Car showrooms want an indoor robot that receives visitors: it greets them, shows a menu on which they choose, leads them to a car and brings drinks on trays. One operator runs the robots at many sites and pays for their repairs, so worn or broken units must come off on site with hand tools.

It works among adults, children and parked cars, on smooth floors with door sills and ramps. It must notice feet, bags and steps down, and stop when told to or when its power fails. Drinks will be spilled on it. No cable may show. It is a middle-priced product, made at 1,000 a year.

It charges itself at the operator's dock, which has two sprung blades, each 10 mm wide, 113 and 126 mm above the floor (29.4 V, 4 A). The robot may arrive 20 mm off centre.

| Need | Target or limit |
|---|---|
| Width, length, height | 430, 500, 1,200 mm |
| Turning on the spot | within a 600 mm circle |
| Own mass | 35 kg |
| Drinks carried together | 5 kg, 5 kg and 3 kg, on three trays |
| Height free above the 5 kg trays | 220 mm on one, 100 mm on the other |
| Speed | 1.2 m/s |
| Stop from full speed, laden, power cut, level floor | 0.8 m |
| Floor | 10 mm sills; 1:12 ramps, held without power |
| Running time | 8 h |
| Face seen squarely by eyes 1 m in front of it, measured along the floor | 0.8 to 1.6 m above the floor |
| Visitor leaning on a tray's edge or on the top | 150 N downward |
| Stop control | at least 600 mm above the floor |
| Battery change | one person, 10 minutes |

# The design

## What the sill, the ramp and the lean ask

The drinks weigh 130 N, about 13 kg. My mass budget is 27 kg, but the pieces add up to about 31 kg, so I size for 44 kg laden. A 1:12 ramp then pulls with 44 × 9.81 × sin 4.8° = 36 N. The turning circle decides where the drive axle goes, and the sill decides how the wheels are hung.

## Keeping the drive wheels on the floor

| Layout | At the brief's limits | Result |
|---|---|---|
| Drive wheels near the front, casters behind | With the axle 140 mm ahead of the middle, the tail swings at 225 + 140 = 365 mm: a 730 mm circle | Too wide |
| Drive wheels in the middle, four casters, all rigid | A front caster on the sill lifts the drive wheels 10 × 169/302 = 5.6 mm | No drive |
| The same, each drive wheel on a spring | The spring alone sets the grip; the drinks load only the casters | Grip lags the load |
| A rocker each side with drive wheel and front caster | On a sill met squarely every wheel stays down, and the drinks add grip | Chosen |

The rocker's pivot lies 72 mm ahead of the axle. The trailing caster touches the floor 61 mm ahead of the pivot, so the drive wheel takes 61/133 = 46% of the pivot's load. A sill under the drive wheel turns the rocker 5.4° against the body. Rubber buffers stop it at 5.5° up and 4° down. A light spring adds about 10 N.

Both rockers turn on one stainless axle, on two bronze bushes each. An estimated 151 N a side acts 48 mm outside the axle's post: 7.2 N·m on the 11.9 mm journal is 44 MPa.

## Driving and stopping

Hub motors with 165 mm tyres need no belt or gearbox beside the battery. Each gives 5 N·m rated and 10 N·m peak.

- Ramp: 36 N × 0.0825 m / 2 = 1.5 N·m per wheel.
- Laden sill: its edge meets the tyres 39 mm ahead of their axle, where their estimated 196 N grow to 196 × 133/94 = 277 N and ask 277 × sin 28.5° = 132 N. The pull takes 113 × 30/133 = 25 N off the small front casters' 126 N, so they ask 101 × tan 48.2° = 113 N. Rated torque gives 2 × 5 / 0.0825 = 121 N, peak torque 242 N.
- Speed: 180 rpm gives 1.55 m/s; the controller keeps to 1.2.
- Holding: on the ramp a 150 N lean adds 12.5 N to the 36 N. Spring-applied brakes of 2 N·m would give 48 N, with nothing in hand, so I take 2.5 N·m: 2 × 2.5 / 0.0825 = 61 N.
- Stopping: on the level the brakes stop 44 kg in 1.2² / (2 × 61/44) = 0.52 m. The empty robot slows at 61/31 = 2.0 m/s². With the head right down its tail may just lift, at about 1.9, until the rockers' buffers catch it. Its mass lies about 295 mm up and 110 mm behind the front casters' contact, so it tips only at 9.81 × 110/295 = 3.7 m/s².

## Menu in front, drinks behind

Trays between four open corner posts would leave no face for a large menu and nowhere to hide cables. I use a closed column, open at the rear as a C. An 18.5 inch touch display leans back 10° in front. One tray lies low, one stands out at mid-height and one is on the shoulder.

Two 20 × 40 mm extrusions carry the column. Steel arms hold the middle tray, each with a 22 × 3 mm leg screwed to its upright at two heights, 90 mm apart. A lean on the middle of the rear edge with 5 kg aboard puts 20 N·m into each arm, so 225 N at each screw. That is 225 × 63 / 242 = 59 MPa in the leg. A lean on a rear corner puts nearly twice as much into one arm: under 2 × 59 = 118 MPa, against S235's yield of 235 MPa.

The worst lean for tipping is on the low tray's side, with the casters there swung inward: about 14 N·m, against 29 N·m from the empty robot's weight.

## A head that nods, yields and lifts off

A fixed face can't turn squarely to both a child and an adult, so the head pitches from 15° down to 40° up. A 40 mm gearbox won't fit in the neck's 30 mm bore, which the cables need. The gear motor therefore sits in the head and walks round a fixed axle.

With 2.8 kg at most 88 mm up and 50 mm ahead of the hinge, 15° down asks 2.8 × 9.81 × 0.071 = 2.0 N·m. The motor gives 2.5, and its worm holds the head unpowered. Two 6902 bearings carry it.

Pressing on the top with 150 N makes 12 N·m at 25°. A tolerance ring slips at 4 N·m, and the head goes back to its stops. There the push makes 21 N·m, or 1,000 N at the pins' 21 mm radius. Shared by two 6 mm pins that is about 224 MPa in bending; on one pin it doubles, too much for plain steel, so they are hardened pins to ISO 8734.

The neck's socket drops over a 32 mm spigot, and a keyed 64-way connector mates inside it. Two screws lock the head.

## Seeing feet and edges

A lidar looks out of a slot 150 to 190 mm above the floor, over about 220°. One depth camera looks ahead. Another looks 25° down, for feet, bags and steps down; the controller keeps to a speed from which the robot can stop on the floor that this camera has seen. Floor sensors at the four corners lie 36 mm beyond the casters' contact when backing. At 0.2 m/s the brakes need 0.2² / (2 × 1.4) = 14 mm.

## Power, leads and the stop button

The bought pack holds 25.2 V × 20 Ah = 504 Wh; at 59 W that lasts 8.5 h. Motor leads leave through the hub shafts. The head's leads climb inside the column and pass through the neck.

The stop button sits in a scoop at the rear, 690 mm up. One contact drops the motor relay and the brakes' supply. The other cuts the head drive and disables the motor driver.

## Pieces and processes at 1,000 a year

Moulds pay here because most shells bring their own bosses, laps or fins; thermoformed shells would need these added. The back shell stands next to the motor driver, so it is a V0 grade.

| Pieces | Material | Process, and what it asks |
|---|---|---|
| Skirts, base cover, foot shell | ABS V0 | Injection moulding: even walls, draft |
| Dock panel, back shell | PC-ABS V0 | The same; some cross holes drilled |
| Front shell, shoulder cover, head and knuckle covers | PC-ABS | The same; some cross holes drilled |
| Trays; status lens | ABS; PC | The same |
| Mats; pads and gaskets | Silicone; foam | Die cutting |
| Chassis, rockers, tray arms, battery lid | Steel S235, 4 and 3 mm | Laser, bending where needed; no thread wider than the sheet |
| Sensor brackets | Steel DC01, 2 mm | Laser and bending |
| Screen brackets, battery strap, speaker plate | Aluminium 5052-H32, 3 mm | The same; the speaker plate stays flat |
| Deck, top plate, head carrier | Aluminium 6061-T6 | Laser, flat |
| Uprights | Aluminium 6063-T6 | Sawn extrusion, tapped ends |
| Pivot posts, buffer sleeves | Aluminium 6061-T6 | Sawn bar and tube; the posts are bored and tapped |
| Posts, spring rods, neck and stub | Aluminium 6061-T6 | Turning; the neck is also milled |
| Head cheeks | Aluminium 6061-T6 | Milling; seats bored in one set-up |
| Axles, slip hub; bushes | Stainless 303; phosphor bronze | Turning |
| Springs; buffers | Spring steel; natural rubber | Coiling; cut tube |
| Dock contacts | Brass C260 | Laser, nickel plating |
| Circuit boards | FR4 | Reflow |

Motors, casters, battery, displays, computer, motor driver, sensors and connectors are bought.

## Building and mending

The rockers, motors and pivot axle are built on the bench and lowered onto the chassis as one set. Skirts, base cover and the deck with its uprights follow, then electronics, display and shells. The head is wired and tried separately, and plugs itself in. The battery goes in last, from below, behind a lid with four screws.

## Check against the brief

| Target | Verdict |
|---|---|
| Width, length, height | Met: 382, 445, and about 1,051 mm at most, with the head 14° up |
| Turning circle | Met: 493 mm |
| Mass | Met: about 31 kg, over my own budget |
| Drinks | Arms sized for it; trays to be tested |
| Free height | Met: 248 and about 120 mm |
| Speed | Met: motors reach 1.55 m/s |
| Stop in 0.8 m | 0.52 m plus reaction; to be tested |
| Sill, ramp | Ramp met: the brakes hold 61 N, and it asks 36 N, or 48 N with a lean; sill to be tested |
| 8 h | 8.5 h with a new pack at an estimated 59 W, so little in hand; to be tested. It takes 8 × 59 = 472 Wh, so a pack worn below 94% falls short: a larger pack or a lower draw must be found |
| Eye heights | Met: 0.62 to 1.76 m |
| 150 N lean | Doesn't tip; tray rims, head shells and stop pins to be tested |
| Stop control | Met: 690 mm |
| Dock | Met: strips at both heights, 8 mm high for 28 mm each side of centre |
| No cable showing | Not met yet: the leads run inside, but the touch foil's tail shows through the clear glass below the screen, which needs a black print there |
| Spills; noticing feet, bags and steps; repair on site | To be tested; how a key reaches the hub motors' screws, which face the battery, must be worked out first |
| 10-minute battery change | Not met by one person without a lift stand; to be timed on it |
| Middle price | Not costed; pieces, moulds and assembly must be priced at 1,000 a year before release |

Trade-offs, and what must change:

- The sill needs tyre friction of tan 28.5° = 0.54, so a wet sill may stop the robot. I ask the buyer whether wedges may lie at the sills.
- Down a 1:12 ramp the brakes keep only 25 N in hand. From 1.2 m/s that would mean about 1.3 m, so the controller keeps to 0.7 m/s down the ramps marked on its map, and stops in about 0.4 m.
- The battery change needs the robot raised or laid down. One person can't safely lift 31 kg, so a locking lift stand, brought to the site, must hold it upright, by a grip still to be found clear of the lid, wheels and casters.
- The head overhangs the shoulder tray, so tall cups stand only behind the neck. There its back comes down toward them as it looks up, so the mat must mark the room left at 40°.
- The back shell's mould shuts nearly parallel to its pull along the top rim, which may flash, and its warp is untested. The rim must slope more, and a flow study must predict the warp, before the mould is cut.

Still to do, along with the changes named above, as the model that follows has none of this:

1. Build the stand and time a battery change on it. Release waits for this.
2. Get the answer on wedges. Release waits for it too, as the brief asks for 10 mm sills.

design.py (build123d, millimetres) builds the pieces and their assembly, and ends with product, the parts list, where each made piece names the folder of its shop programs. Its other words: bodies: what moves as one, the first standing still; joins: how the copies of a body hold; joints: a tree, each at 0 in the pose drawn; stops: copies that meet at the end of a range; rolls: how it runs on the floor; springs: their two ends; cables: drawn only; order: each copy with the way it comes from, and how far; show: about six seconds of the product at work; along: threaded on before the wire is fixed; carries: the load of its use; yearly: how many are made in a year; spec: the ratings, loads, sizes and flows of such a product; turn: leaves its place by turning; drives: what moves each axis; tools: tool points with their payload. Part 1 of 4:

FILE: design.py
"""Showroom reception and drinks robot. It faces -y, its left is +x, and the drive axle lies over the origin."""

import functools
import math

from build123d import *


# ---- Skin
WALL, HEAD_WALL, SEAM = 3, 2.5, 0.4
CORNER, HEAD_WALL_CORNER = WALL / 2, HEAD_WALL / 2  # radius inside the corner where two moulded walls meet; outside it is one wall more
FULL = 0.73  # fullness of the corners in plan; 0.55 is a circle
BASE_HALF, BASE_END, BASE_FLAT = 191, 220, 60
SKIRT_FOOT, SKIRT_TOP, SKIRT_TAPER, SKIRT_ROUND = 28, 138, 6, 16
BASE_TOP, COVER_ROUND = 150, 8
WAIST_HALF, WAIST_FRONT, WAIST_REAR, WAIST_DRAFT = 177, -92, 206, 1.5  # the wall behind the lidar slot
BODY_FOOT, BODY_TOP, BODY_REAR = 190, 712, 212
LEAN, FACE_FLAT = 10, 131
PARTING_Y, BACK_Y, SIDE_DRAFT = -80, -35, 1.7  # the seam between the shells and the back of the column
# Body rows: height, half width, where the rear corner begins, half width of the flat rear, how far the rear stands out for draft
BODY_ROWS = [(170, 189, 40, 50, 3), (300, 171, 55, 52, 0.6), (450, 158, 78, 55, 0), (580, 151, 98, 58, 0), (712, 145, 118, 60, 0), (760, 143, 125, 61, 0)]
FOOT_TOP, FOOT_SEAM_Y, COVE, EDGE_ROUND = 227, -8, 35, 12
LAP, LAP_PLAY, LAP_BREAK = 3, 0.3, 16  # the half lap in the side seams, broken where the back shell is gated
TONGUE, TONGUE_Y = 2, -24  # the foot shell runs on up the cove behind the back shell, which sheds a spill onto it
ARM_UNDER, ARM_RISE = 656, 2  # underside of the top tray's bracket shell
SHOULDER_TOP, SHOULDER_SIDE, SHOULDER_FRONT = 740, 10, 22
TOP_TRAY_FLOOR, TOP_TRAY_FRONT, TOP_TRAY_INSET = 714, -78, 16
TRAY_HALF, TRAY_LENGTH, TRAY_HIGH, TRAY_FLARE, TRAY_DIMPLE = 166, 205, 23, 6, 3
TRAY_CORNERS = (28, 90)
LOW_TRAY_Y, MID_TRAY_Y, MID_TRAY_Z = 2, -32, 400
TRAY_SCREW_Y, TRAY_HOLE, TRAY_SEAT, DRIVER_HOLE = (45, 145), 4, 2.5, 8
MAT, MAT_SLIT, FOAM = 1.5, 3, 1.5  # foam is cut so many times as thick as the gap that it fills

# ---- Body screen
SCREEN_W, SCREEN_H, SCREEN_Y, SCREEN_Z = 230, 410, -192, 275
FASCIA_W, FASCIA_FROM, FASCIA_TO, FASCIA_T, FASCIA_CORNERS = 256, -68, 438, 2, (45, 12)
FACE_WALL = 4.2
PANEL_W, PANEL_H, PANEL_T, GASKET = 254, 430, 11, 2
PANEL_SCREW_S = (40, 370)
LIGHT_Z, LIGHT_W, LIGHT_H = 229, 36, 7
LIGHT_BOARD, LIGHT_BOARD_Y, LIGHT_BOARD_Z, LIGHT_SCREW_X = (70, 20), -188, 224, 29
DEPTH_X, DEPTH_S, DEPTH_BODY = 58, -25, (71, 14, 11)  # two depth cameras behind the fascia, each 87 x 58 degrees; the right one looks ahead
DEPTH_EYES, DEPTH_EYE, DEPTH_PORT, DEPTH_SCREW_X, DEPTH_FOOT_Y = (-25, 0, 25), 8, 10, 15, (-168, -136)
FLOOR_VIEW, FLOOR_LENS = 25, (-23.5, 10)  # the left one looks so far down, and sees the floor from 150 ahead of the skirt; its lens up the face and behind it
HOOD_X, HOOD_WALL, HOOD_ROOT = (-35.5, -12.5, 12.5, 35.5), 1.8, 8  # the hood before it: the walls beside its three eyes, and how far its root lies below them
TAIL_AT = (0, -22)  # where the touch sensor's tail passes through the shell
SHELL_BOSSES = [(-178, 214), (-101, 700)]  # y of the seat, z

# ---- Head, in its own frame: origin on the hinge, Y up the screen, Z toward the viewer
HINGE_Y, HINGE_Z, TILT = 35, 816, 25
TILT_DOWN, TILT_UP, OVERTRAVEL = -15, 40, 2
HEAD_W, HEAD_H, HEAD_CORNER, HEAD_MID = 330, 244, 24, 88
HEAD_FACE, HEAD_SEAM = 64, 44
HEAD_BACK, HEAD_DRAFT = -32, 2
VISOR_T, FACE_LIP = 1.1, 3.5
FACE_PANEL = (316, 186, 5)
CAMERA_Y, CAMERA_D, CAMERA_SCREW_X, CAMERA_SEAT = HEAD_MID + 107, 8, 22, 54
BEZEL_BOSSES = [(x, HEAD_MID + y) for x in (-105, 105) for y in (-107, 107)]
HEAD_BOSSES = [(x, HEAD_MID + y) for x in (-135, 135) for y in (-87, 87)]
NOTCH_HALF, NOTCH_TOP, NOTCH_DRAFT = 27, 21.5, 3  # steel shuts on steel along the notch's sides and the knuckle's open top
KNUCKLE_FRONT, KNUCKLE_REAR = (52.5, -100, 50), (35, 80, 147)  # arcs about the hinge: radius, and angles rearward from straight down
POD_D, POD_H, POD_Z = 90, 18, 16
POD_SCREW_X, POD_BOARD_Z, MIC_R, MIC_RING, MIC_SCREW_R = 14, 9, 32, (76, 44), 27
NECK_D = 52

# ---- Neck and head drive
NECK_BORE, NECK_OVER, NECK_FLAT, NECK_FLAT_DOWN, NECK_PCD, NECK_DOWEL = 30, 15, 23, 53, 42, (4, 12)
NECK_JOINT, SOCKET_D, SOCKET_L, SPIGOT_D, SPIGOT_L, NECK_LOCK_Z, NECK_LOCK_ANGLE = 722, 44, 38, 43.95, 32, 749, 35
COUPLING, COUPLING_NOSE, COUPLING_KEY = (29.6, 18), (24, 9), 3  # the connector between stub and neck: each half's shell, how far the plug can go in, and its key
COUPLING_PLAY = 1  # the plug stops so far short of that, and the head stands on the stub's shoulder alone
COUPLING_EAR, COUPLING_SCREW_R, COUPLING_THREAD = (6.4, 2), 18.5, 6
SEAL_Z, SEAL, SEAL_GROOVE = 716.5, (48, 3), (48.2, 4)  # O-ring: bore and cord; its groove: floor and width
KNUCKLE_SCREW_Z = -42
AXLE_D, AXLE_PRESS, AXLE_COLLAR, AXLE_FLAT, AXLE_SET_X = 15, 15.04, 19, 7, 19
AXLE_SHOULDER, AXLE_TO, MAGNET_X = 38, 49, 43
BEARING_OD, BEARING_W, BEARING_SEAT = 28, 7, 27.98  # 6902 in an N7 seat
CHEEK_X, CHEEK_T, CHEEK_Y, CHEEK_BACK, CHEEK_SCREW_Y = 30, 10, (-27, 37), -26, (-19, 29)
STOP_R, STOP_D, STOP_L, STOP_POCKET = 21, 6, 20, (8, 6)  # the pocket's width and depth
PIN_PRESS = 0.02  # the m6 pins are held by their fit alone, in holes reamed this much under size
STOP_SEAT, DOWEL_SEAT = STOP_D - PIN_PRESS, NECK_DOWEL[0] - PIN_PRESS
SLIP_RING = (10, 11.5, 10)  # shaft, bore and width of the tolerance ring
SLIP_HUB_X, SLIP_HUB_D, SLIP_HUB_L, SLIP_SET_Z, SLIP_KEY_HOLE = 38.5, 20, 23.5, 18, 7
GEAR_X, GEAR_SHAFT, GEAR_SHAFT_L, GEAR_PILOT = 66, 8, 15, 24
GEAR_SCREWS = [(y, z) for y in (-12, 30) for z in (-14, 14)]
CARRIER, CARRIER_NOTCH = (300, 228, 4), 31
COMPUTER_AT, COMPUTER_HOLES, COMPUTER_PORT = (-5, 137), (92, 64), 12
NECK_BOARD_SCREWS = [(-18, 18), (18, -14)]

# ---- Running gear
WHEEL_D, WHEEL_W, TRACK, MOTOR_PCD, MOTOR_PILOT = 165, 42, 300, 36, 16  # 6.5 inch hub motor, four M6 on PCD 36
AXLE_Z = WHEEL_D / 2
CHASSIS_T, STEEL, THIN = 4, 3, 2
FLOOR_Z, SHELF_Z, RISER_Y, FLOOR_HALF, SHELF_FRONT, SHELF_END, DOCK_TAB_Y = 30, 80, 88, 124, -198, 188, 200
CASTER_X, CASTER_Y, CASTER_D, CASTER_TRAIL, CASTER_HOLES, CASTER_PLATE, CASTER_ROOM = 84, 151, 60, 18, 36, 48, 102
# On each side a rocker carries the drive wheel and the front caster. Its pivot lies between them and high up, so that the payload adds to the
# tyre's grip, the body stands on four rigid points, and braking can't lift its tail under 1.9 m/s2.
MOTOR_FACE, PIVOT_Y, PIVOT_Z = 117, -72, 140
DROOP, BUMP = 4, 5.5  # degrees by which the drive wheel may fall and rise: a 10 mm sill, or the foot and crest of a 1:12 ramp
PIVOT_BAR, PIVOT_D, PIVOT_PLAY, PIVOT_POST, PIVOT_WASHER = 14, 11.9, 0.25, 20, (18, 1.6)
YOKE_Y, YOKE_Z = (-84, -44), (128, 163)  # the fold over the pivot, which sets the two bushes apart
PAD_INNER, PAD_WINDOW = 59, ((56.5, 121), (-184, -116))  # the front caster's pad, and the room that the shelf leaves it
SEAT_INNER, SEAT_HALF = 84, 14  # the spring's seat
ROD_X, ROD_Y, ROD_D, ROD_FOOT, ROD_HOLE = 98, 36, 9, 16, 12
BUSH_BORE, BUSH_D, BUSH_L, BUSH_FLANGE = 12, 14, 6, 1.5
SPRING_OD, SPRING_WIRE, SPRING_COILS, SPRING_FREE = 22, 1.4, 8, 68
BUFFER_D, BUFFER_BORE, BUFFER_L, SLEEVE = 17, 8.5, 8, (16, 3)
POST_X, POST_Y, POST_D = 66, 72, 16
SHELF_WINDOWS = [(0, -138, 56, 60), (0, 138, 90, 60), (-137, 130, 36, 40), (137, 130, 36, 40)]  # they save weight: x, y, width, depth
SKIRT_BOSSES = [(-163, 104), (0, 180), (163, 104)]
BATTERY, BATTERY_PLAY, BATTERY_KEY, PAD = (150, 120, 76), 1, 14, 2
BATTERY_PLUG, BATTERY_PLUG_AT, RECEPTACLE_HOLES = (30, 12, 14), (12, 36), 50
LID, LID_HOLES = (184, 128), (170, 80)
STRAP_SCREWS = [(x, y) for x in (-35, 35) for y in (-76, 76)]
LIDAR_Y, LIDAR_Z, LIDAR_D, LIDAR_HOLES = -158, 140, 70, 40
LIDAR_FEET = [(x, LIDAR_Y + y) for x in (-45, 45) for y in (-20, 20)]
CLIFF_X, CLIFF_Y, CLIFF_EYE, CLIFF_HOLES, CLIFF_BEAM = 141, 169, (14, 8), 26, 22  # a floor sensor at each corner, outside the caster's sweep
REAR_SENSOR_Z, SONAR_X, SONAR_D, BEACON_D = 167, 45, 16, 10
DOCK, DOCK_RIM, DOCK_Z, DOCK_BOSS_X = (112, 60), 10, 107, 46
CONTACT, CONTACT_Y, CONTACT_SCREW = (64, 8, 5), (6, 19), 24
TERMINAL, TERMINAL_WINDOW, LUG = (8, 4), 7, (12, 4, 0.8)  # a brass post on each contact, its height and stud; the lug's reach, barrel and thickness
DOCK_WELL, DOCK_WELL_Y, SWITCH_X, JACK_X = (66, 21, 6), -13, -14, 18

# ---- Frame
DECK_T, ALU = 4, 3
UPRIGHT_X, UPRIGHT_Y, UPRIGHT = 90, -65, (20, 40)  # slot 6 profile
TOP_PLATE_Z, TOP_PLATE_T = 680, 6
FLANGE_X, FLANGE_END = 115, 124
BRACKET_FOOT_Y, BRACKET_SCREW_Z, TRAY_ARM_SCREW_Z, BACK_SCREW_Z = (-145, -110), (260, 640), (290, 380), (320, 605)
COVER_BOSS, COVER_BOSSES = 12, [(-135, -81), (135, -81), (-45, 195), (45, 195)]
TOP_TRAY_BOSSES = [(x, y) for x in (-62, 62) for y in (-45, 120)]
GROMMETS, GROMMET = [(0, -68), (40, 172)], (84, 22)
SPEAKER_X, SPEAKER_Z, SPEAKER, SPEAKER_EAR, SPEAKER_PLATE_Z = 47, 555, 60, 36, (240, 600)
STOP_BUTTON_Z, STOP_SCOOP, STOP_LEAD_HOLE, STOP_GROMMET = 690, (56, 14, 706), (-32, -60), 20  # the scoop's width, depth and roof
CABLE_CLIP_SCREW, CABLE_CLIP_T = (17, -25), 1.6
BOARD_T, STANDOFF = 1.6, 6
POWER_BOARD, POWER_AT, POWER_PROP_X = (190, 106), (0, 95), 2
CONTROL_BOARD, CONTROL_AT = (100, 72), (0, 272)  # this board, the motor driver and the amplifier hang on the speaker plate
DRIVER, DRIVER_HOLES, DRIVER_Z = (150, 97, 31), (132, 70), 376
AMP_BOARD, AMP_AT = (56, 44), (-47, 486)
BOARD_EDGE = 4.5

# ---- Sizes that follow
FLOOR_TOP, SHELF_TOP, DECK_TOP = FLOOR_Z + CHASSIS_T, SHELF_Z + CHASSIS_T, BODY_FOOT + DECK_T
STRAP_UNDER = FLOOR_Z + BATTERY[2] + 2 * PAD
UPRIGHT_OUT = UPRIGHT_X + UPRIGHT[0] / 2
UPRIGHT_FRONT, UPRIGHT_REAR = UPRIGHT_Y - UPRIGHT[1] / 2, UPRIGHT_Y + UPRIGHT[1] / 2
CORE_Y = (UPRIGHT_Y - UPRIGHT[0] / 2, UPRIGHT_Y + UPRIGHT[0] / 2)
NECK_FOOT = TOP_PLATE_Z + TOP_PLATE_T
PANEL_BACK, DEPTH_BACK = FACE_WALL + GASKET + PANEL_T, FACE_WALL + GASKET + DEPTH_BODY[2]
STUB_TOP, SOCKET_FLOOR = NECK_JOINT + SPIGOT_L, NECK_JOINT + SOCKET_L
PIVOT_SHOULDER, PIVOT_END = POST_X - PIVOT_POST / 2, MOTOR_FACE + BUSH_FLANGE + PIVOT_PLAY
YOKE_INNER = POST_X + PIVOT_POST / 2 + PIVOT_PLAY + BUSH_FLANGE
STOP_BUTTON_Y = BODY_REAR - STOP_SCOOP[1]
SWITCH_AT, JACK_AT = ((x, DOCK_WELL_Y, -DOCK_WELL[2]) for x in (SWITCH_X, JACK_X))
SIDES = (1, -1)  # left, right
X, Y, Z = Vector(1, 0, 0), Vector(0, 1, 0), Vector(0, 0, 1)
UP = (Align.CENTER, Align.CENTER, Align.MIN)
DOWN = (Align.CENTER, Align.CENTER, Align.MAX)
CLEAR = {3: 3.4, 4: 4.5, 5: 5.5, 6: 6.6}
PITCH = {3: 0.5, 4: 0.7, 5: 0.8, 6: 1.0}
PILOT = {2.2: 1.85, 2.9: 2.35, 3.9: 3.15}
WASHER = {3: (7, 0.5), 4: (9, 0.8)}  # the captive nylon washer of a sealing screw: outside, thickness
SPRING_WASHER = (6.2, 0.8)  # the captive spring washer of a terminal screw, pressed flat


def sin(degrees):
    return math.sin(math.radians(degrees))


def cos(degrees):
    return math.cos(math.radians(degrees))


def tan(degrees):
    return math.tan(math.radians(degrees))


def face_y(z):
    """Where the leaning front of the body lies at height z."""
    return SCREEN_Y + (z - SCREEN_Z) * tan(LEAN)


def grid(dx, dy, x=0, y=0):
    """The four corners of a hole pattern."""
    return [(x + i * dx / 2, y + j * dy / 2) for i in (-1, 1) for j in (-1, 1)]


def board_holes(size, at=(0, 0)):
    return grid(size[0] - 2 * BOARD_EDGE, size[1] - 2 * BOARD_EDGE, *at)


FACE = Plane((0, SCREEN_Y, SCREEN_Z), x_dir=X, z_dir=(0, -cos(LEAN), sin(LEAN)))  # origin at the lower edge of the lit area
HEAD = Location((0, HINGE_Y, HINGE_Z), (90 - TILT, 0, 0))
POD = Location((0, HEAD_MID + HEAD_H / 2 - (HEAD_SEAM - POD_Z) * tan(HEAD_DRAFT), POD_Z), (-90 - HEAD_DRAFT, 0, 0))
DOCK_FACE = Plane((0, BASE_END, DOCK_Z), x_dir=-X, z_dir=Y)
WAIST_FACE = Plane((0, WAIST_REAR - (REAR_SENSOR_Z - BASE_TOP) * tan(WAIST_DRAFT), REAR_SENSOR_Z), x_dir=X, z_dir=(0, cos(WAIST_DRAFT), sin(WAIST_DRAFT)))
CASTERS = grid(2 * CASTER_X, 2 * CASTER_Y)
POSTS, PIVOT_POSTS = ([(side * POST_X, y) for side in SIDES] for y in (POST_Y, PIVOT_Y))
RODS = [(side * ROD_X, ROD_Y) for side in SIDES]
STOP_ARM = ROD_Y + BUFFER_D / 2 - PIVOT_Y
ROD_STEP = round(PIVOT_Z - CHASSIS_T - STOP_ARM * tan(DROOP), 1) - BUFFER_L
SLEEVE_FOOT = round(PIVOT_Z + STOP_ARM * tan(BUMP), 1) + BUFFER_L
CLIFFS = [Location((x, y, SHELF_TOP), math.degrees(math.atan2(y / CLIFF_Y, -x / CLIFF_X))) for x, y in grid(2 * CLIFF_X, 2 * CLIFF_Y)]
FLOOR_EYE = Pos(DEPTH_X, FLOOR_LENS[0], -FLOOR_LENS[1]) * Rot(X=LEAN + FLOOR_VIEW)  # on the face
DEPTH_CAMERAS = [FACE.location * Pos(-DEPTH_X, DEPTH_S, -DEPTH_BACK), FACE.location * FLOOR_EYE * Pos(Z=-DEPTH_BODY[2])]
COUPLING_SCREWS = [(side * COUPLING_SCREW_R, 0) for side in SIDES]
CORES = [(side * UPRIGHT_X, y) for side in SIDES for y in CORE_Y]
TRAY_SCREWS = [(side * FLANGE_X, y) for side in SIDES for y in TRAY_SCREW_Y]
MOTOR_SCREWS = grid(MOTOR_PCD * cos(45), MOTOR_PCD * cos(45))
NECK_SCREWS = grid(NECK_PCD * cos(45), NECK_PCD * cos(45))
NECK_DOWELS = [(side * NECK_PCD / 2, 0) for side in SIDES]
NECK_LOCKS = [Vector(side * sin(NECK_LOCK_ANGLE), cos(NECK_LOCK_ANGLE), 0) for side in SIDES]
POWER_POSTS = board_holes(POWER_BOARD) + [(POWER_PROP_X, k * (POWER_BOARD[1] / 2 - BOARD_EDGE)) for k in (-1, 1)]
MICS = [(MIC_R * cos(60 * k), MIC_R * sin(60 * k)) for k in range(6)]
MIC_SCREWS = [(MIC_SCREW_R * cos(a), MIC_SCREW_R * sin(a)) for a in (90, 210, 330)]
SPEAKER_SCREWS = [(side * SPEAKER_X, SPEAKER_Z + k * SPEAKER_EAR) for side in SIDES for k in (-1, 1)]


# ---- Features that many pieces share
def rod(at, along, d, length):
    return Solid.make_cylinder(d / 2, length, Plane(at, z_dir=along))


def taper(at, along, d, length, draft=1.0):
    """A boss or core pin, d across at its tip and wider toward its root."""
    return Solid.make_cone(d / 2, d / 2 + length * tan(draft), length, Plane(at, z_dir=along))


def slab(x, y, z):
    """A block between two values on each axis."""
    x, y, z = sorted(x), sorted(y), sorted(z)
    return Solid.make_box(x[1] - x[0], y[1] - y[0], z[1] - z[0], Plane((x[0], y[0], z[0])))


def drilled(at, along, d, depth):
    """A blind hole that ends in the drill's point."""
    return rod(at, along, d, depth).fuse(Solid.make_cone(d / 2, 0, d / 2 / tan(59), Plane(Vector(at) + along * depth, z_dir=along)))


def tapped(at, along, m, depth):
    """A blind thread, drilled three pitches deeper."""
    return rod(at, along, m, depth).fuse(drilled(at, along, m - PITCH[m], depth + 3 * PITCH[m]))


def countersink(at, along, m):
    """The seat of an ISO 10642 head; it opens on outward, to clear a curved face."""
    return Solid.make_cone(1.12 * m + 1, CLEAR[m] / 2, 1.12 * m + 1 - CLEAR[m] / 2, Plane(Vector(at) - along, z_dir=along))


def strip(plane, points, t):
    """The section of a bent sheet along its middle line; the inside radius is one thickness."""
    with BuildSketch(plane) as section:
        with BuildLine():
            FilletPolyline(*points, radius=1.5 * t)
        trace(line_width=t)
    return section.sketch


def outline(plane, points):
    """A polygon; a third number rounds that corner."""
    with BuildSketch(plane) as shape:
        Polygon(*[p[:2] for p in points], align=None)
        for x, y, radius in (p for p in points if len(p) == 3):
            fillet(shape.vertices().sort_by_distance((x, y, 0))[0], radius)
    return shape.sketch


def both_sides(points):
    return points + [(-p[0], *p[1:]) for p in reversed(points)]


def rounded(z, w, h, radius, y=0):
    with BuildSketch(Plane.XY.offset(z)) as shape:
        with Locations((0, y)):
            RectangleRounded(w, h, radius)
    return shape.sketch


def plan(z, half, y0, y1, front, rear, inset=0.0, draft=0.0):
    """A level section with full corners. front, rear: half width of the flat, and y where the corner meets the side, which narrows rearward by draft."""
    half, y0, y1 = half - inset, y0 + inset, y1 - inset
    edges = [Edge.make_line((-front[0], y0, z), (front[0], y0, z)), Edge.make_line((rear[0], y1, z), (-rear[0], y1, z))]
    for side in SIDES:
        on_side = lambda y: Vector(side * (half - abs(y - front[1]) * tan(draft)), y, z)
        edges.append(Edge.make_line(on_side(front[1]), on_side(rear[1])))
        for (flat, y), end in ((front, y0), (rear, y1)):
            a, via, b = Vector(side * flat, end, z), on_side(end), on_side(y)
            edges.append(Edge.make_bezier(a, a + (via - a) * FULL, b + (via - b) * FULL, b))
    return Face(Wire(edges))


def fin(at, inward, top, reach=7, hang=6):
    """A locating fin in a cover: at lies on the wall's inside at the rim, and the fin hangs into the shell below."""
    plane = lambda z: Plane((at[0], at[1], z), x_dir=inward)
    cut = lambda z, a, b, t: plane(z) * Face(Wire.make_polygon([(a, -t / 2), (b, -t / 2), (b, t / 2), (a, t / 2)]))
    return Solid.make_loft([cut(at[2] - hang, 1.2, reach, 1.4).outer_wire(), cut(at[2], 0.3, reach + 0.2, 1.6).outer_wire()], True), \
        Solid.make_loft([cut(at[2], -1, reach + 0.2, 1.6).outer_wire(), cut(top, -1, reach + 1, 1.6 + (top - at[2]) * tan(1.5)).outer_wire()], True)


def lowest(part, k=0):
    return part.edges().group_by(Axis.Z)[k]


# ---- Outer bodies; t is how far inside the skin the body lies
def base_plan(z, inset):
    return plan(z, BASE_HALF, -BASE_END, BASE_END, (BASE_FLAT, -BASE_FLAT), (BASE_FLAT, BASE_FLAT), inset)


def waist_plan(z, inset):
    return plan(z, WAIST_HALF, WAIST_FRONT, WAIST_REAR, (145, -62), (BASE_FLAT, BASE_FLAT), inset)


@functools.cache
def skirt_body(t):
    slope = SKIRT_TAPER / (SKIRT_TOP - SKIRT_FOOT)
    with BuildPart() as body:
        loft([base_plan(z, t + (SKIRT_TOP - z) * slope) for z in (SKIRT_FOOT + t, SKIRT_TOP + t)], ruled=True)
        fillet(lowest(body), SKIRT_ROUND - t)
    return body.part


@functools.cache
def cover_body(t):
    with BuildPart() as body:
        loft([base_plan(z, t + (z - SKIRT_TOP) * tan(3)) for z in (SKIRT_TOP - t, BASE_TOP - t)], ruled=True)
        fillet(lowest(body, -1), COVER_ROUND - t)
        loft([waist_plan(z, t + (z - BASE_TOP) * tan(WAIST_DRAFT)) for z in (BASE_TOP - 5, BODY_FOOT - t)], ruled=True)
        fillet(body.edges(Select.NEW), CORNER + t)
        fillet(lowest(body, -1), CORNER + WALL - t)
    return body.part


@functools.cache
def hull(t):
    """The tapered tower that the three body shells are cut from; the face is thicker, for the fascia's recess."""
    with BuildPart() as body:
        loft([plan(z, half, face_y(z) + t * (FACE_WALL / cos(LEAN) / WALL - 1), BODY_REAR + out, (FACE_FLAT, PARTING_Y), (flat, corner), t, SIDE_DRAFT)
              for z, half, corner, flat, out in BODY_ROWS])
    return body.part


@functools.cache
def tower(t):
    """The hull with the tray bay cut from its back."""
    far = BODY_REAR + 50
    bay = outline(Plane.YZ, [(BACK_Y - t, FOOT_TOP - t, COVE + t), (far, FOOT_TOP - t), (far, ARM_UNDER + t + (far - BACK_Y) * tan(ARM_RISE)), (BACK_Y - t, ARM_UNDER + t, COVE + t)])
    with BuildPart() as body:
        add(hull(t))
        extrude(bay, amount=BASE_HALF + 10, both=True, mode=Mode.SUBTRACT)
        fillet([e for e in body.edges(Select.NEW)], EDGE_ROUND - t)
    return body.part


def shoulder_plan(z, inset, front_inset):
    half, corner, flat = BODY_ROWS[-2][1:4]
    return plan(z, half - inset, face_y(BODY_TOP) + front_inset, BODY_REAR - inset, (FACE_FLAT - inset, PARTING_Y + 0.7 * front_inset), (flat, corner), 0, SIDE_DRAFT)


@functools.cache
def shoulder_body(t):
    rows = []
    for angle in (-8, 10, 28, 46, 62, 76, 86):
        rise = (SHOULDER_TOP - BODY_TOP - t) * sin(angle) / sin(86)
        fall = (1 - cos(angle)) * (angle > 0)
        rows.append(shoulder_plan(BODY_TOP + rise, t + (SHOULDER_SIDE - t) * fall + rise * tan(1.5), t + (SHOULDER_FRONT - t) * fall + rise * tan(LEAN)))
    with BuildPart() as body:
        loft(rows)
    return body.part


def well_plan(z, inset):
    """The opening in the shoulder cover."""
    half, corner, flat = BODY_ROWS[-2][1:4]
    return plan(z, half - TOP_TRAY_INSET, TOP_TRAY_FRONT, BODY_REAR - TOP_TRAY_INSET, (100, -48), (flat, corner), inset, SIDE_DRAFT)


@functools.cache
def well_body(t):
    floor = TOP_TRAY_FLOOR - HEAD_WALL + t
    with BuildPart() as body:
        loft([well_plan(z, SEAM + t + (SHOULDER_TOP - z) * tan(10)) for z in (floor, SHOULDER_TOP + 1 + t)], ruled=True)
        fillet(lowest(body), 6 - t)
    return body.part


def tray_plan(z, inset):
    front, rear = (r - inset for r in TRAY_CORNERS)
    return outline(Plane.XY.offset(z), both_sides([(TRAY_HALF - inset, inset, front), (TRAY_HALF - inset, TRAY_LENGTH - inset, rear)]))


@functools.cache
def tray_body(t):
    slope = TRAY_FLARE / (TRAY_HIGH - TRAY_DIMPLE)
    with BuildPart() as body:
        loft([tray_plan(z, t * math.hypot(1, slope) + (TRAY_HIGH - z) * slope) for z in (TRAY_DIMPLE + t, TRAY_HIGH + t)], ruled=True)
        fillet(lowest(body), 7 - t)
    return body.part


@functools.cache
def head_body(t):
    """The back of the head: flat on top and underneath, full at the sides."""
    rows = []
    for k in range(5):
        deep = -t + (HEAD_SEAM - HEAD_BACK) * k / 4
        half = HEAD_W / 2 - 0.3 * deep - 0.008 * deep ** 2 - t * math.hypot(1, 0.3 + 0.016 * deep)
        high = HEAD_H - 2 * (deep * tan(HEAD_DRAFT) + t)
        rows.append(rounded(HEAD_SEAM - deep, 2 * half, high, HEAD_CORNER + 0.18 * deep - t, HEAD_MID))
    with BuildPart() as body:
        loft(rows)
        fillet(lowest(body), 6 - t)
    return body.part


@functools.cache
def bezel_body(t):
    top = HEAD_FACE - t - VISOR_T * (t > 0)
    with BuildPart() as body:
        loft([rounded(z, HEAD_W - 2 * i, HEAD_H - 2 * i, HEAD_CORNER - i, HEAD_MID) for z in (HEAD_SEAM - t, top) for i in [t + (z - HEAD_SEAM) * tan(1.5)]], ruled=True)
        fillet(lowest(body, -1), 1 if t else 2)
    return body.part


@functools.cache
def pod_body(t):
    with BuildPart() as body:
        revolve(outline(Plane.XZ, [(0, -t), (POD_D / 2 - t + t * tan(6), -t), (POD_D / 2 - t - (POD_H - t) * tan(6), POD_H - t, 4 - t), (0, POD_H - t)]), Axis.Z)
    return body.part


@functools.cache
def dock_body(t):
    with BuildPart() as body:
        loft([rounded(z, DOCK[0] - 2 * i, DOCK[1] - 2 * i, 6 - i) for z in (-DOCK_RIM - t, -t) for i in [t + (z + DOCK_RIM) * tan(1.5)]], ruled=True)
        fillet(lowest(body, -1), 3.2 - t)
        wide, high, deep = DOCK_WELL
        loft([rounded(z, wide + 2 * i, high + 2 * i, 3 + i, DOCK_WELL_Y) for z in (-deep - t, 1) for i in [t + (z + deep) * tan(3)]], ruled=True, mode=Mode.SUBTRACT)
    return body.part


def about_hinge(radius, angle):
    return radius * sin(angle), -radius * cos(angle)


@functools.cache
def knuckle_body(t):
    """The drum on the neck's top that fills the head's notch at every tilt: its left half, run on past the open top."""
    (front, a, b), (rear, c, d) = KNUCKLE_FRONT, KNUCKLE_REAR
    with BuildPart() as body:
        with BuildSketch(Plane.YZ.offset(-t)):
            with BuildLine():
                chin = ThreePointArc([about_hinge(front - t, angle) for angle in (a - 20, 0, b - t / 2)])
                nape = ThreePointArc([about_hinge(rear - t, angle) for angle in (c - t / 2, 120, d + 25)])
                Line(chin @ 1, nape @ 0)
                Line(nape @ 1, chin @ 0)
            make_face()
        extrude(amount=NECK_FLAT + HEAD_WALL, taper=1)
        fillet(body.edges().group_by(Axis.X)[-1], 3 - t)
    return body.part


# ---- Mouldings
def skirt_wells(end, t):
    """The hollow bosses on which a skirt half hangs under the chassis."""
    return [taper((x, end * y, SHELF_Z - t), -Z, 15 - 2 * t * 0.85, SHELF_Z - SKIRT_FOOT - 1.5 + t / 4, 2) for x, y in SKIRT_BOSSES]


def dock_notch():
    low = DOCK_Z - DOCK[1] / 2 - 0.5
    shape = outline(Plane.XZ.offset(-SHELF_END), both_sides([(DOCK[0] / 2 + 0.5, low, 6), (DOCK[0] / 2 + 1.7, low + 70)]))
    return Solid.extrude(shape.face(), Y * 100)


def skirt(end):
    with BuildPart() as part:
        add(skirt_body(0))
        add(skirt_body(WALL), mode=Mode.SUBTRACT)
        # the underside is open for the wheels
        extrude(base_plan(SKIRT_FOOT - 1, 58), amount=6, dir=Z, mode=Mode.SUBTRACT)
        add(slab((-175, 175), (-AXLE_Z, AXLE_Z), (0, SKIRT_FOOT + 10)), mode=Mode.SUBTRACT)
        swing = (PIVOT_Z - CASTER_D / 2) * sin(DROOP) * (end < 0)  # a front caster swings forward as it rises
        with BuildSketch():
            for side in SIDES:
                SlotCenterPoint((side * CASTER_X, end * (CASTER_Y - CASTER_TRAIL)), (side * CASTER_X, end * (CASTER_Y + swing)), CASTER_ROOM)
                SlotCenterPoint((side * CASTER_X, end * CASTER_Y), (side * CLIFF_X, end * CLIFF_Y), CLIFF_BEAM)  # the floor sensor's beam
        extrude(amount=SKIRT_FOOT + 20, mode=Mode.SUBTRACT)
        add(skirt_wells(end, 0))
        fillet(part.edges(Select.NEW), CORNER)
        add(skirt_wells(end, WALL), mode=Mode.SUBTRACT)
        fillet(part.edges(Select.NEW), CORNER + WALL)
        add([rod((x, end * y, SKIRT_FOOT), Z, CLEAR[4], SHELF_Z) for x, y in SKIRT_BOSSES], mode=Mode.SUBTRACT)
        add(slab((-300, 300), (end * SEAM / 2, end * 300), (0, 300)), mode=Mode.INTERSECT)
        if end > 0:
            add(dock_notch(), mode=Mode.SUBTRACT)
    return part.part


def make_front_skirt():
    return skirt(-1)


def make_rear_skirt():
    return skirt(1)


REAR_SENSOR_HOLES = [(-SONAR_X, SONAR_D), (0, BEACON_D), (SONAR_X, SONAR_D)]


def make_base_cover(holes=True):
    with BuildPart() as part:
        add(cover_body(0))
        add(cover_body(WALL), mode=Mode.SUBTRACT)
        # the roof is open for posts, springs and cables
        extrude(waist_plan(BODY_FOOT - 5, 20), amount=6, dir=Z, mode=Mode.SUBTRACT)
        extrude(rounded(BODY_FOOT - 5, 210, 60, 6, WAIST_FRONT + 37), amount=6, mode=Mode.SUBTRACT)
        add(rod((0, LIDAR_Y, SKIRT_TOP), Z, LIDAR_D + 2, 20), mode=Mode.SUBTRACT)
        add([taper((x, y, BODY_FOOT - COVER_BOSS), Z, 7.5, COVER_BOSS - 2) for x, y in COVER_BOSSES])
        add([taper((x, y, BODY_FOOT - COVER_BOSS - 1), Z, PILOT[3.9] - 0.2, COVER_BOSS + 2, 0.5) for x, y in COVER_BOSSES], mode=Mode.SUBTRACT)
        spots = [((side * (BASE_HALF - WALL), y, SKIRT_TOP), -side * X) for side in SIDES for y in (-30, 30)]
        spots += [((x, WALL - BASE_END, SKIRT_TOP), Y) for x in (-50, 50)]
        for at, inward in spots:
            nose, root = fin(at, inward, BASE_TOP)
            add([nose, root & cover_body(WALL / 2)])
        if holes:
            add([rod((x, 0, -WALL - 1), Z, d, WALL + 2).moved(WAIST_FACE.location) for x, d in REAR_SENSOR_HOLES], mode=Mode.SUBTRACT)
    return part.part


def pane(w, s0, s1, lower, upper):
    """An outline on the face, from s0 to s1 up it, with the radii of its lower and upper corners."""
    return outline(Plane.XY, both_sides([(w / 2, s0, lower), (w / 2, s1, upper)]))


def on_face(shape, depth):
    """A recess or window in the leaning face, drawn along the mould's pull."""
    return Solid.extrude(Pos(Y=depth / cos(LEAN)) * FACE.location * shape.face(), -Y * 15)


def along_face(z):
    return (z - SCREEN_Z) / cos(LEAN)


FRONT_BOSSES = [(side * x, y, z, screw) for side in SIDES for x, y, z, screw in
                [(FLANGE_X, *SHELL_BOSSES[0], 3.9), (FLANGE_X, *SHELL_BOSSES[1], 3.9), (LIGHT_SCREW_X, LIGHT_BOARD_Y, LIGHT_BOARD_Z, 2.2)]]


GATE_Z = BODY_ROWS[3][0]


def hood(x0, x1, t):
    """A V-shaped pocket in the face, t inside its back. The floor camera's gasket presses on its upper flank, and ribs part the three eyes,
    so that the glass can't throw the projector's light into an imager"""
    slant = LEAN + FLOOR_VIEW
    root = (FLOOR_EYE * Pos(0, -HOOD_ROOT, GASKET)).position + Z * t / cos(slant)
    deep = -root.Z - FASCIA_T / 2
    spread, draft = deep / tan(slant), deep * tan(2)
    ends = [Wire.make_polygon([FACE.from_local_coords(root + p) for p in ((x + inward * draft, 0, 0), (x, spread, deep), (x, -spread, deep))]) for x, inward in ((x0, 1), (x1, -1))]
    return Solid.make_loft(ends, True)


def lap(y, t, long, gap):
    """The wall's section at the side seams, from t inside the skin, drawn rearward from y"""
    rim = (hull(t) - hull(WALL + 1 if y > PARTING_Y else WALL)) & slab((-300, 300), (y, y + 1), (BODY_FOOT, BODY_TOP))
    rim -= slab((-300, 300), (-300, 300), (GATE_Z - gap / 2, GATE_Z + gap / 2))
    return [Solid.extrude(face, Y * long) for face in rim.faces().filter_by(Plane.XZ).group_by(Axis.Y)[0]]


def make_front_shell():
    with BuildPart() as part:
        add(hull(0))
        add(slab((-300, 300), (-300, PARTING_Y - SEAM / 2), (BODY_FOOT, BODY_TOP)), mode=Mode.INTERSECT)
        add(hull(WALL), mode=Mode.SUBTRACT)
        add(lap(PARTING_Y - SEAM / 2, WALL / 2 + LAP_PLAY / 2, LAP, LAP_BREAK + 1))
        for x, y, z, screw in FRONT_BOSSES:
            long = y - face_y(z) - FACE_WALL
            add(taper((x, y, z), -Y, 2 * screw, long + 1))
            add(taper((x, y - long - 0.3, z), Y, PILOT[screw] - 0.2, long + 1, 0.5), mode=Mode.SUBTRACT)
        add(hood(HOOD_X[0] - HOOD_WALL / 2, HOOD_X[-1] + HOOD_WALL / 2, 0))
        add([hood(x0 + HOOD_WALL / 2, x1 - HOOD_WALL / 2, HOOD_WALL) for x0, x1 in zip(HOOD_X, HOOD_X[1:])], mode=Mode.SUBTRACT)
        add(on_face(pane(FASCIA_W + 1, FASCIA_FROM - 0.9, FASCIA_TO + 0.5, *FASCIA_CORNERS), FASCIA_T), mode=Mode.SUBTRACT)
        add(on_face(pane(SCREEN_W + 1, -1.3, SCREEN_H + 0.5, 1, 1), 6), mode=Mode.SUBTRACT)
        light = along_face(LIGHT_Z)
        add(on_face(pane(LIGHT_W + 0.6, light - LIGHT_H / 2 - 1.1, light + LIGHT_H / 2 + 0.3, 3, 3), 6), mode=Mode.SUBTRACT)
        # a port for each eye of the depth cameras, and a slot for the touch sensor's tail
        add([on_face(Pos(x - DEPTH_X, DEPTH_S - 0.5) * Face(Wire.make_circle(DEPTH_PORT / 2)), 6) for x in DEPTH_EYES], mode=Mode.SUBTRACT)
        add([rod((FACE.location * FLOOR_EYE * Pos(x, 0, GASKET)).position + Y * DEPTH_PORT / 2, -Y, DEPTH_PORT, 15) for x in DEPTH_EYES], mode=Mode.SUBTRACT)
        add(on_face(Pos(TAIL_AT) * rounded(0, 24, 6, 2), 6), mode=Mode.SUBTRACT)
    return part.part


def make_foot_shell():
    seam, under = FOOT_SEAM_Y + SEAM / 2, WALL + LAP_PLAY
    with BuildPart() as part:
        add(tower(0))
        add(slab((-300, 300), (seam, 300), (BODY_FOOT, MID_TRAY_Z)), mode=Mode.INTERSECT)
        add(tower(WALL) & slab((-300, 300), (seam + TONGUE, 300), (0, MID_TRAY_Z)), mode=Mode.SUBTRACT)
        add(tower(under) & slab((-300, 300), (TONGUE_Y, seam), (BODY_FOOT, MID_TRAY_Z)))
        add(tower(under + TONGUE), mode=Mode.SUBTRACT)
        add([rod((x, LOW_TRAY_Y + y, FOOT_TOP - 5), Z, TRAY_HOLE, 6) for x, y in TRAY_SCREWS], mode=Mode.SUBTRACT)
    return part.part


def back_wells(t):
    return [taper((side * UPRIGHT_X, UPRIGHT_REAR + t, z), Y, 16 - 2 * t * 0.8, BACK_Y - UPRIGHT_REAR - 1.5 + t / 4, 2) for side in SIDES for z in BACK_SCREW_Z]


def foot_room():
    """What the back shell leaves to the foot shell."""
    return slab((-300, 300), (FOOT_SEAM_Y - SEAM / 2, 300), (0, MID_TRAY_Z))


def stop_scoop(t):
    """The hollow that keeps the stop button within the skirt's outline; it is open below, for the heel of a hand"""
    wide, _, roof = STOP_SCOOP
    rows = [outline(Plane.XZ.offset(-y), both_sides([(wide / 2 + i, ARM_UNDER - 10), (wide / 2 + i, roof + i, 14 + i)]))
            for y in (STOP_BUTTON_Y - t, BODY_REAR + 5) for i in [t + (y - STOP_BUTTON_Y) * tan(4)]]
    with BuildPart() as body:
        loft(rows, ruled=True)
        fillet(body.edges().group_by(Axis.Y)[0].sort_by(Axis.Z)[1:], CORNER + t)
    return body.part


TRAY_ARM_ROOT = 47
DRIVER_WAYS = [(x, MID_TRAY_Y + y, ARM_UNDER + (MID_TRAY_Y + y - BACK_Y) * tan(ARM_RISE)) for x, y in TRAY_SCREWS]  # over the middle tray's screws


def make_back_shell(holes=True):
    gap, top, inner = 0.8, MID_TRAY_Z, UPRIGHT_OUT
    with BuildPart() as part:
        add(tower(0))
        add(slab((-300, 300), (PARTING_Y + SEAM / 2, 300), (BODY_FOOT, BODY_TOP)), mode=Mode.INTERSECT)
        add(foot_room(), mode=Mode.SUBTRACT)
        add(tower(WALL), mode=Mode.SUBTRACT)
        # the lap, screw wells, slots for the tray arms, speaker grilles, the stop button's scoop and ways for a screwdriver
        add(lap(PARTING_Y + SEAM / 2, WALL / 2 - LAP_PLAY / 2, LAP, LAP_BREAK), mode=Mode.SUBTRACT)
        add([stop_scoop(WALL) & tower(WALL / 2), *back_wells(0)])
        fillet(part.edges(Select.NEW), CORNER)
        add([stop_scoop(0), *back_wells(WALL)], mode=Mode.SUBTRACT)
        fillet(part.edges(Select.NEW), CORNER + WALL)
        add([rod((side * UPRIGHT_X, UPRIGHT_REAR, z), Y, CLEAR[4], 5) for side in SIDES for z in BACK_SCREW_Z], mode=Mode.SUBTRACT)
        for side in SIDES:
            ell = [(inner - gap, top + gap, 3), (FLANGE_END + gap, top + gap, 1), (FLANGE_END + gap, top - STEEL - gap, 1), (inner + STEEL + gap, top - STEEL - gap, 2.2),
                   (inner + STEEL + gap, top - TRAY_ARM_ROOT - gap, 1), (inner - gap, top - TRAY_ARM_ROOT - gap, 1)]
            extrude(outline(Plane.XZ.offset(-BACK_Y), [(side * x, z, r) for x, z, r in ell]), amount=5, both=True, mode=Mode.SUBTRACT)
        with BuildSketch(Plane.XZ.offset(-BACK_Y)):
            for k in range(-3, 4):
                with Locations([(side * SPEAKER_X, SPEAKER_Z + 7 * k) for side in SIDES]):
                    SlotOverall(2 * round(math.sqrt(26 ** 2 - (7 * k) ** 2)), 3)
        extrude(amount=5, both=True, mode=Mode.SUBTRACT)
        add(rod((0, STOP_BUTTON_Y - 5, STOP_BUTTON_Z), Y, 16.2, 6), mode=Mode.SUBTRACT)  # 16 mm panel hole
        if holes:
            add([rod((x, y, z - 1), Z, DRIVER_HOLE, WALL + 2) for x, y, z in DRIVER_WAYS], mode=Mode.SUBTRACT)
    return part.part


def make_shoulder_cover():
    half = BODY_ROWS[-2][1]
    with BuildPart() as part:
        add(shoulder_body(0))
        add(slab((-300, 300), (-300, 300), (BODY_TOP, 800)), mode=Mode.INTERSECT)
        add(shoulder_body(WALL), mode=Mode.SUBTRACT)
        extrude(well_plan(SHOULDER_TOP - 6, 0), amount=7, dir=Z, mode=Mode.SUBTRACT)
        spots = [((side * (half - WALL - (y - PARTING_Y) * tan(SIDE_DRAFT)), y, BODY_TOP), -side * X) for side in SIDES for y in (-50, 80)]
        spots += [((x, BODY_REAR - WALL, BODY_TOP), -Y) for x in (-40, 40)] + [((x, face_y(BODY_TOP) + FACE_WALL, BODY_TOP), Y) for x in (-60, 60)]
        for at, inward in spots:
            nose, root = fin(at, inward, SHOULDER_TOP)
            add([nose, root & shoulder_body(WALL / 2)])
    return part.part


def top_tray_wells(t):
    return [taper((x, y, NECK_FOOT + t), Z, 15.5 - 2 * t * 0.85, TOP_TRAY_FLOOR - NECK_FOOT - 1.2 + t / 4, 2) for x, y in TOP_TRAY_BOSSES]


def make_top_tray():
    with BuildPart() as part:
        add(well_body(0))
        loft([well_plan(SHOULDER_TOP, -4.5), well_plan(SHOULDER_TOP + 2, -4.3)], ruled=True)
        add(well_body(HEAD_WALL), mode=Mode.SUBTRACT)
        add(Solid.make_cone(NECK_D / 2 + 3.3, NECK_D / 2 + 3, 7, Plane((0, HINGE_Y, TOP_TRAY_FLOOR - 1))))  # spill collar
        fillet(part.edges(Select.NEW), HEAD_WALL_CORNER)
        add(taper((0, HINGE_Y, TOP_TRAY_FLOOR + 7), -Z, NECK_D + 0.8, 11), mode=Mode.SUBTRACT)
        add(Solid.make_cone(NECK_D / 2 + 1.6, NECK_D / 2 + 0.4, 2, Plane((0, HINGE_Y, TOP_TRAY_FLOOR - HEAD_WALL))), mode=Mode.SUBTRACT)  # lead-in for the O-ring
        add(top_tray_wells(0))
        fillet(part.edges(Select.NEW), HEAD_WALL_CORNER)
        add(top_tray_wells(WALL), mode=Mode.SUBTRACT)
        fillet(part.edges(Select.NEW), HEAD_WALL_CORNER + HEAD_WALL)
        add([rod((x, y, NECK_FOOT), Z, CLEAR[4], 5) for x, y in TOP_TRAY_BOSSES], mode=Mode.SUBTRACT)
    return part.part


def tray_wells(t):
    return [taper((x, y, t), Z, 15 - 2 * t * 0.9, TRAY_DIMPLE + 1.5 + t / 4, 5) for x, y in TRAY_SCREWS]


def make_tray():
    with BuildPart() as part:
        add(tray_body(0))
        add(tray_body(WALL), mode=Mode.SUBTRACT)
        fillet(part.faces().filter_by(Plane.XY).sort_by(Axis.Z)[-1].inner_wires()[0].edges(), 1.5)
        # ribs and screw wells under the mat
        for y in (20, 70, 95, 120, 170):
            extrude(outline(Plane.YZ, [(y - 0.7, 0.5), (y + 0.7, 0.5), (y + 0.9, TRAY_DIMPLE + 1), (y - 0.9, TRAY_DIMPLE + 1)]), amount=FLANGE_END, both=True)
        add(tray_wells(0))
        add(tray_wells(TRAY_SEAT), mode=Mode.SUBTRACT)
        add([rod((x, y, 0), Z, TRAY_HOLE, 5) for x, y in TRAY_SCREWS], mode=Mode.SUBTRACT)
    return part.part


def make_bezel():
    floor = HEAD_FACE - VISOR_T - HEAD_WALL
    with BuildPart() as part:
        add(bezel_body(0))
        add(bezel_body(HEAD_WALL), mode=Mode.SUBTRACT)
        lip = FACE_LIP - 0.3
        extrude(rounded(HEAD_FACE - VISOR_T, HEAD_W - 2 * lip, HEAD_H - 2 * lip, HEAD_CORNER - lip, HEAD_MID), amount=3, mode=Mode.SUBTRACT)
        extrude(rounded(floor - 1, FACE_PANEL[0] + 1, FACE_PANEL[1] + 1, 1, HEAD_MID), amount=5, mode=Mode.SUBTRACT)
        add(rod((0, CAMERA_Y, floor - 1), Z, CAMERA_D + 0.5, 5), mode=Mode.SUBTRACT)
        bosses = [(x, y, HEAD_SEAM + CARRIER[2], 2.9) for x, y in BEZEL_BOSSES] + [(side * CAMERA_SCREW_X, CAMERA_Y, CAMERA_SEAT, 2.2) for side in SIDES]
        for x, y, z, screw in bosses:
            add(taper((x, y, z), Z, 2 * screw, floor - z + 1))
            add(taper((x, y, floor + 0.5), -Z, PILOT[screw] - 0.15, floor - z + 1, 0.5), mode=Mode.SUBTRACT)
    return part.part


def head_wells(t):
    return [taper((x, y, HEAD_SEAM - t), -Z, 13 - 2 * t * 0.85, 70, 1.5) for x, y in HEAD_BOSSES]

def neck_notch():
    low = HEAD_MID - HEAD_H / 2 - 60
    return Solid.make_loft([rounded(z, 2 * (NOTCH_HALF + i), NOTCH_TOP - low + 2 * i, 3 + i, (NOTCH_TOP + low) / 2).face().outer_wire()
                            for z in (HEAD_BACK - 1, HEAD_SEAM + 5) for i in [(z - HEAD_BACK) * tan(NOTCH_DRAFT)]], True)


POD_HOLES = [(-POD_SCREW_X, 3.2), (0, 10), (POD_SCREW_X, 3.2)]


def make_head_shell(holes=True):
    with BuildPart() as part:
        add(head_body(0))
        add(head_body(HEAD_WALL), mode=Mode.SUBTRACT)
        # screw wells, the neck's notch and the vents
        add([well & head_body(HEAD_WALL / 2) for well in head_wells(0)])
        fillet(part.edges(Select.NEW), HEAD_WALL_CORNER)
        add(head_wells(HEAD_WALL), mode=Mode.SUBTRACT)
        fillet(part.edges(Select.NEW), HEAD_WALL_CORNER + HEAD_WALL)
        add([rod((x, y, HEAD_SEAM), -Z, CLEAR[4], 5) for x, y in HEAD_BOSSES], mode=Mode.SUBTRACT)
        add(neck_notch(), mode=Mode.SUBTRACT)
        with BuildSketch(Plane.XY.offset(HEAD_BACK)):
            with Locations((0, COMPUTER_AT[1] - 15)):
                with GridLocations(56, 8, 2, 9):
                    SlotOverall(48, 3)
        extrude(amount=4, both=True, mode=Mode.SUBTRACT)
        if holes:
            add([rod((x, 0, -5), Z, d, 6).moved(POD) for x, d in POD_HOLES], mode=Mode.SUBTRACT)
    return part.part


def neck_room(side):
    return rod((0, 0, 0), -Z, NECK_D + 0.6, 100) & slab((-side, side * NECK_FLAT), (-50, 50), (0, -100))


def knuckle_core(side, t):
    return knuckle_body(t) if side > 0 else knuckle_body(t).mirror(Plane.YZ)


def knuckle_top(side):
    """Where the drum is cut open, inside the head."""
    chin, nape = (Vector(0, *about_hinge(r, angle)) for r, angle in (KNUCKLE_FRONT[:2], KNUCKLE_REAR[::2]))
    return Plane(chin, x_dir=nape - chin, z_dir=(X.cross(nape - chin).normalized() + X * side * tan(NOTCH_DRAFT)))


def knuckle_cover(side):
    """Origin on the hinge. The axle's collar and the stop pin locate it, and one screw holds it on the neck's flat."""
    with BuildPart() as part:
        add(knuckle_core(side, 0))
        add(knuckle_core(side, HEAD_WALL), mode=Mode.SUBTRACT)
        split(bisect_by=knuckle_top(side), keep=Keep.BOTTOM)
        add([slab((0, side * SEAM / 2), (-60, 60), (-60, 60)), neck_room(side)], mode=Mode.SUBTRACT)
        add([rod((0, 0, z), side * X, d, NECK_D) for z, d in ((0, AXLE_COLLAR + 0.3), (-STOP_R, STOP_D + 0.3), (KNUCKLE_SCREW_Z, CLEAR[3]))], mode=Mode.SUBTRACT)
        add(countersink((side * (NECK_FLAT + HEAD_WALL), 0, KNUCKLE_SCREW_Z), -side * X, 3), mode=Mode.SUBTRACT)
    return part.part


def make_left_knuckle_cover():
    return knuckle_cover(1)


def make_right_knuckle_cover():
    return knuckle_cover(-1)


def make_microphone_cap():
    roof = POD_H - HEAD_WALL
    with BuildPart() as part:
        add(pod_body(0))
        add(pod_body(HEAD_WALL), mode=Mode.SUBTRACT)
        # sound tubes and bosses
        add([taper((x, y, POD_BOARD_Z), Z, 4.5, roof - POD_BOARD_Z + 1) for x, y in MICS + MIC_SCREWS])
        add([taper((x, y, POD_H), -Z, 1.6, POD_H - POD_BOARD_Z, 1) for x, y in MICS], mode=Mode.SUBTRACT)
        add([taper((x, y, roof), -Z, PILOT[2.2] - 0.1, 8, 0.5) for x, y in MIC_SCREWS], mode=Mode.SUBTRACT)
        add([taper((side * POD_SCREW_X, 0, 0), Z, 5.8, roof + 1) for side in SIDES])
        add([taper((side * POD_SCREW_X, 0, roof + 0.5), -Z, PILOT[2.9] - 0.2, POD_H, 0.5) for side in SIDES], mode=Mode.SUBTRACT)
    return part.part


def make_dock_panel():
    deep = BASE_END - DOCK_TAB_Y
    with BuildPart() as part:
        add(dock_body(0))
        add(dock_body(HEAD_WALL), mode=Mode.SUBTRACT)
        add([taper((side * DOCK_BOSS_X, 0, -deep), Z, 7.5, deep - 1) for side in SIDES])
        add([taper((side * DOCK_BOSS_X, 0, 0.5 - HEAD_WALL), -Z, PILOT[3.9] - 0.25, deep, 0.5) for side in SIDES], mode=Mode.SUBTRACT)
        with BuildSketch():
            with Locations([(side * CONTACT_SCREW, y) for side in SIDES for y in CONTACT_Y]):
                Circle(CLEAR[3] / 2)
            with Locations([(0, y) for y in CONTACT_Y]):
                Circle(TERMINAL_WINDOW / 2)  # the terminal posts seat on the contacts, clear of the plastic
            with Locations(SWITCH_AT[:2]):
                Rectangle(19.2, 12.9)  # cut-out of a 21 x 15 rocker
            with Locations(JACK_AT[:2]):
                Circle(4.1)
        extrude(amount=-DOCK_RIM, mode=Mode.SUBTRACT)
    return part.part


LENS_H = FACE_WALL - FASCIA_T


def make_status_lens():
    with BuildPart() as part:
        loft([rounded(0, LIGHT_W, LIGHT_H, 3), rounded(LENS_H, LIGHT_W - 0.2, LIGHT_H - 0.2, 2.9)], ruled=True)
        loft([rounded(-1.5, LIGHT_W + 5.8, LIGHT_H + 4.8, 2.9), rounded(0, LIGHT_W + 6, LIGHT_H + 5, 3)], ruled=True)
        loft([rounded(-1.5, LIGHT_W - 3, LIGHT_H - 3, 1.5), rounded(LENS_H - 1.5, LIGHT_W - 3.2, LIGHT_H - 3.2, 1.4)], ruled=True, mode=Mode.SUBTRACT)
    return part.part


def make_body_fascia():
    with BuildPart() as part:
        extrude(pane(FASCIA_W, FASCIA_FROM, FASCIA_TO, *FASCIA_CORNERS), amount=FASCIA_T, dir=Z)
    return part.part


def make_visor():
    with BuildPart() as part:
        extrude(rounded(0, HEAD_W - 2 * FACE_LIP, HEAD_H - 2 * FACE_LIP, HEAD_CORNER - FACE_LIP), amount=VISOR_T)
    return part.part


# ---- Soft sheet and rubber
def make_tray_mat():
    with BuildPart() as part:
        extrude(tray_plan(0, 13), amount=MAT, dir=Z)
    return part.part


def make_top_mat():
    with BuildPart() as part:
        extrude(well_plan(0, 12), amount=MAT, dir=Z)
        with Locations((0, HINGE_Y)):
            Hole(NECK_D / 2 + 4.5)
        add(slab((-MAT_SLIT / 2, MAT_SLIT / 2), (TOP_TRAY_FRONT, HINGE_Y), (0, MAT)), mode=Mode.SUBTRACT)  # it peels off round the neck
    return part.part


def make_battery_pad():
    with BuildPart() as part:
        extrude(rounded(0, BATTERY[0] - 20, 44, 5), amount=FOAM * PAD)
    return part.part


def make_screen_gasket():
    with BuildPart() as part:
        extrude(rounded(0, PANEL_W - 2, PANEL_H - 2, 3), amount=FOAM * GASKET)
        extrude(rounded(0, SCREEN_W + 4, SCREEN_H + 4, 2), amount=FOAM * GASKET, mode=Mode.SUBTRACT)
    return part.part


def make_camera_gasket():
    """It keeps the projector's light out of the two imagers."""
    with BuildPart() as part:
        extrude(rounded(0, DEPTH_BODY[0] - 4, DEPTH_BODY[1], 3), amount=FOAM * GASKET)
        with Locations([(x, 0) for x in DEPTH_EYES]):
            Hole(DEPTH_EYE / 2)
    return part.part


def make_buffer():
    with BuildPart() as part:
        Cylinder(BUFFER_D / 2, BUFFER_L, align=UP)
        Hole(BUFFER_BORE / 2)
    return part.part


# ---- Sheet metal
CASTER_SCREWS = {at: grid(CASTER_HOLES, CASTER_HOLES, *at) for at in CASTERS}
REAR_CASTER_SCREWS = [hole for at in CASTERS if at[1] > 0 for hole in CASTER_SCREWS[at]]
SKIRT_SCREWS = [(x, end * y) for end in SIDES for x, y in SKIRT_BOSSES]
BOARD_POSTS = [(POWER_AT[0] + x, POWER_AT[1] + y) for x, y in POWER_POSTS]
RECEPTACLE_SCREWS = [(BATTERY_PLUG_AT[0] + k * RECEPTACLE_HOLES / 2, BATTERY_PLUG_AT[1]) for k in (-1, 1)]
CLIFF_SCREWS = [tuple((sensor * Pos(k * CLIFF_HOLES / 2, 0)).position)[:2] for sensor in CLIFFS for k in (-1, 1)]
DEPTH_FEET = [(camera.position.X + side * DEPTH_SCREW_X, y) for camera, y in zip(DEPTH_CAMERAS, DEPTH_FOOT_Y) for side in SIDES]
DRIVER_SCREWS = grid(*DRIVER_HOLES, 0, DRIVER_Z)
BRACKET_FEET = [(side * FLANGE_X, y) for side in SIDES for y in BRACKET_FOOT_Y]
# Tapped holes of the flat faces, as (x, y, thread); no thread is wider than its sheet is thick
CHASSIS_TAPS = [(x, y, 4) for x, y in STRAP_SCREWS + grid(*LID_HOLES) + REAR_CASTER_SCREWS + LIDAR_FEET + SKIRT_SCREWS] + [(x, y, 3) for x, y in CLIFF_SCREWS]
DECK_TAPS = [(x, y, 3) for x, y in BOARD_POSTS] + [(x, LOW_TRAY_Y + y, 3) for x, y in TRAY_SCREWS] + [(x, y, 4) for x, y in BRACKET_FEET + DEPTH_FEET]
SPEAKER_PLATE_TAPS = [(x, z, 3) for x, z in SPEAKER_SCREWS + DRIVER_SCREWS + board_holes(AMP_BOARD, AMP_AT) + board_holes(CONTROL_BOARD, CONTROL_AT)]
CARRIER_TAPS = [(x, y, 4) for x, y in HEAD_BOSSES] + [(x, y, 3) for x, y in grid(*COMPUTER_HOLES, *COMPUTER_AT)]
DRIVE_FEET, ENCODER_FEET = ([(x, y) for x in xs for y in CHEEK_SCREW_Y] for xs in ((CHEEK_X + CHEEK_T / 2, GEAR_X - 7), (-CHEEK_X - CHEEK_T / 2,)))
CHEEK_SCREWS = DRIVE_FEET + ENCODER_FEET
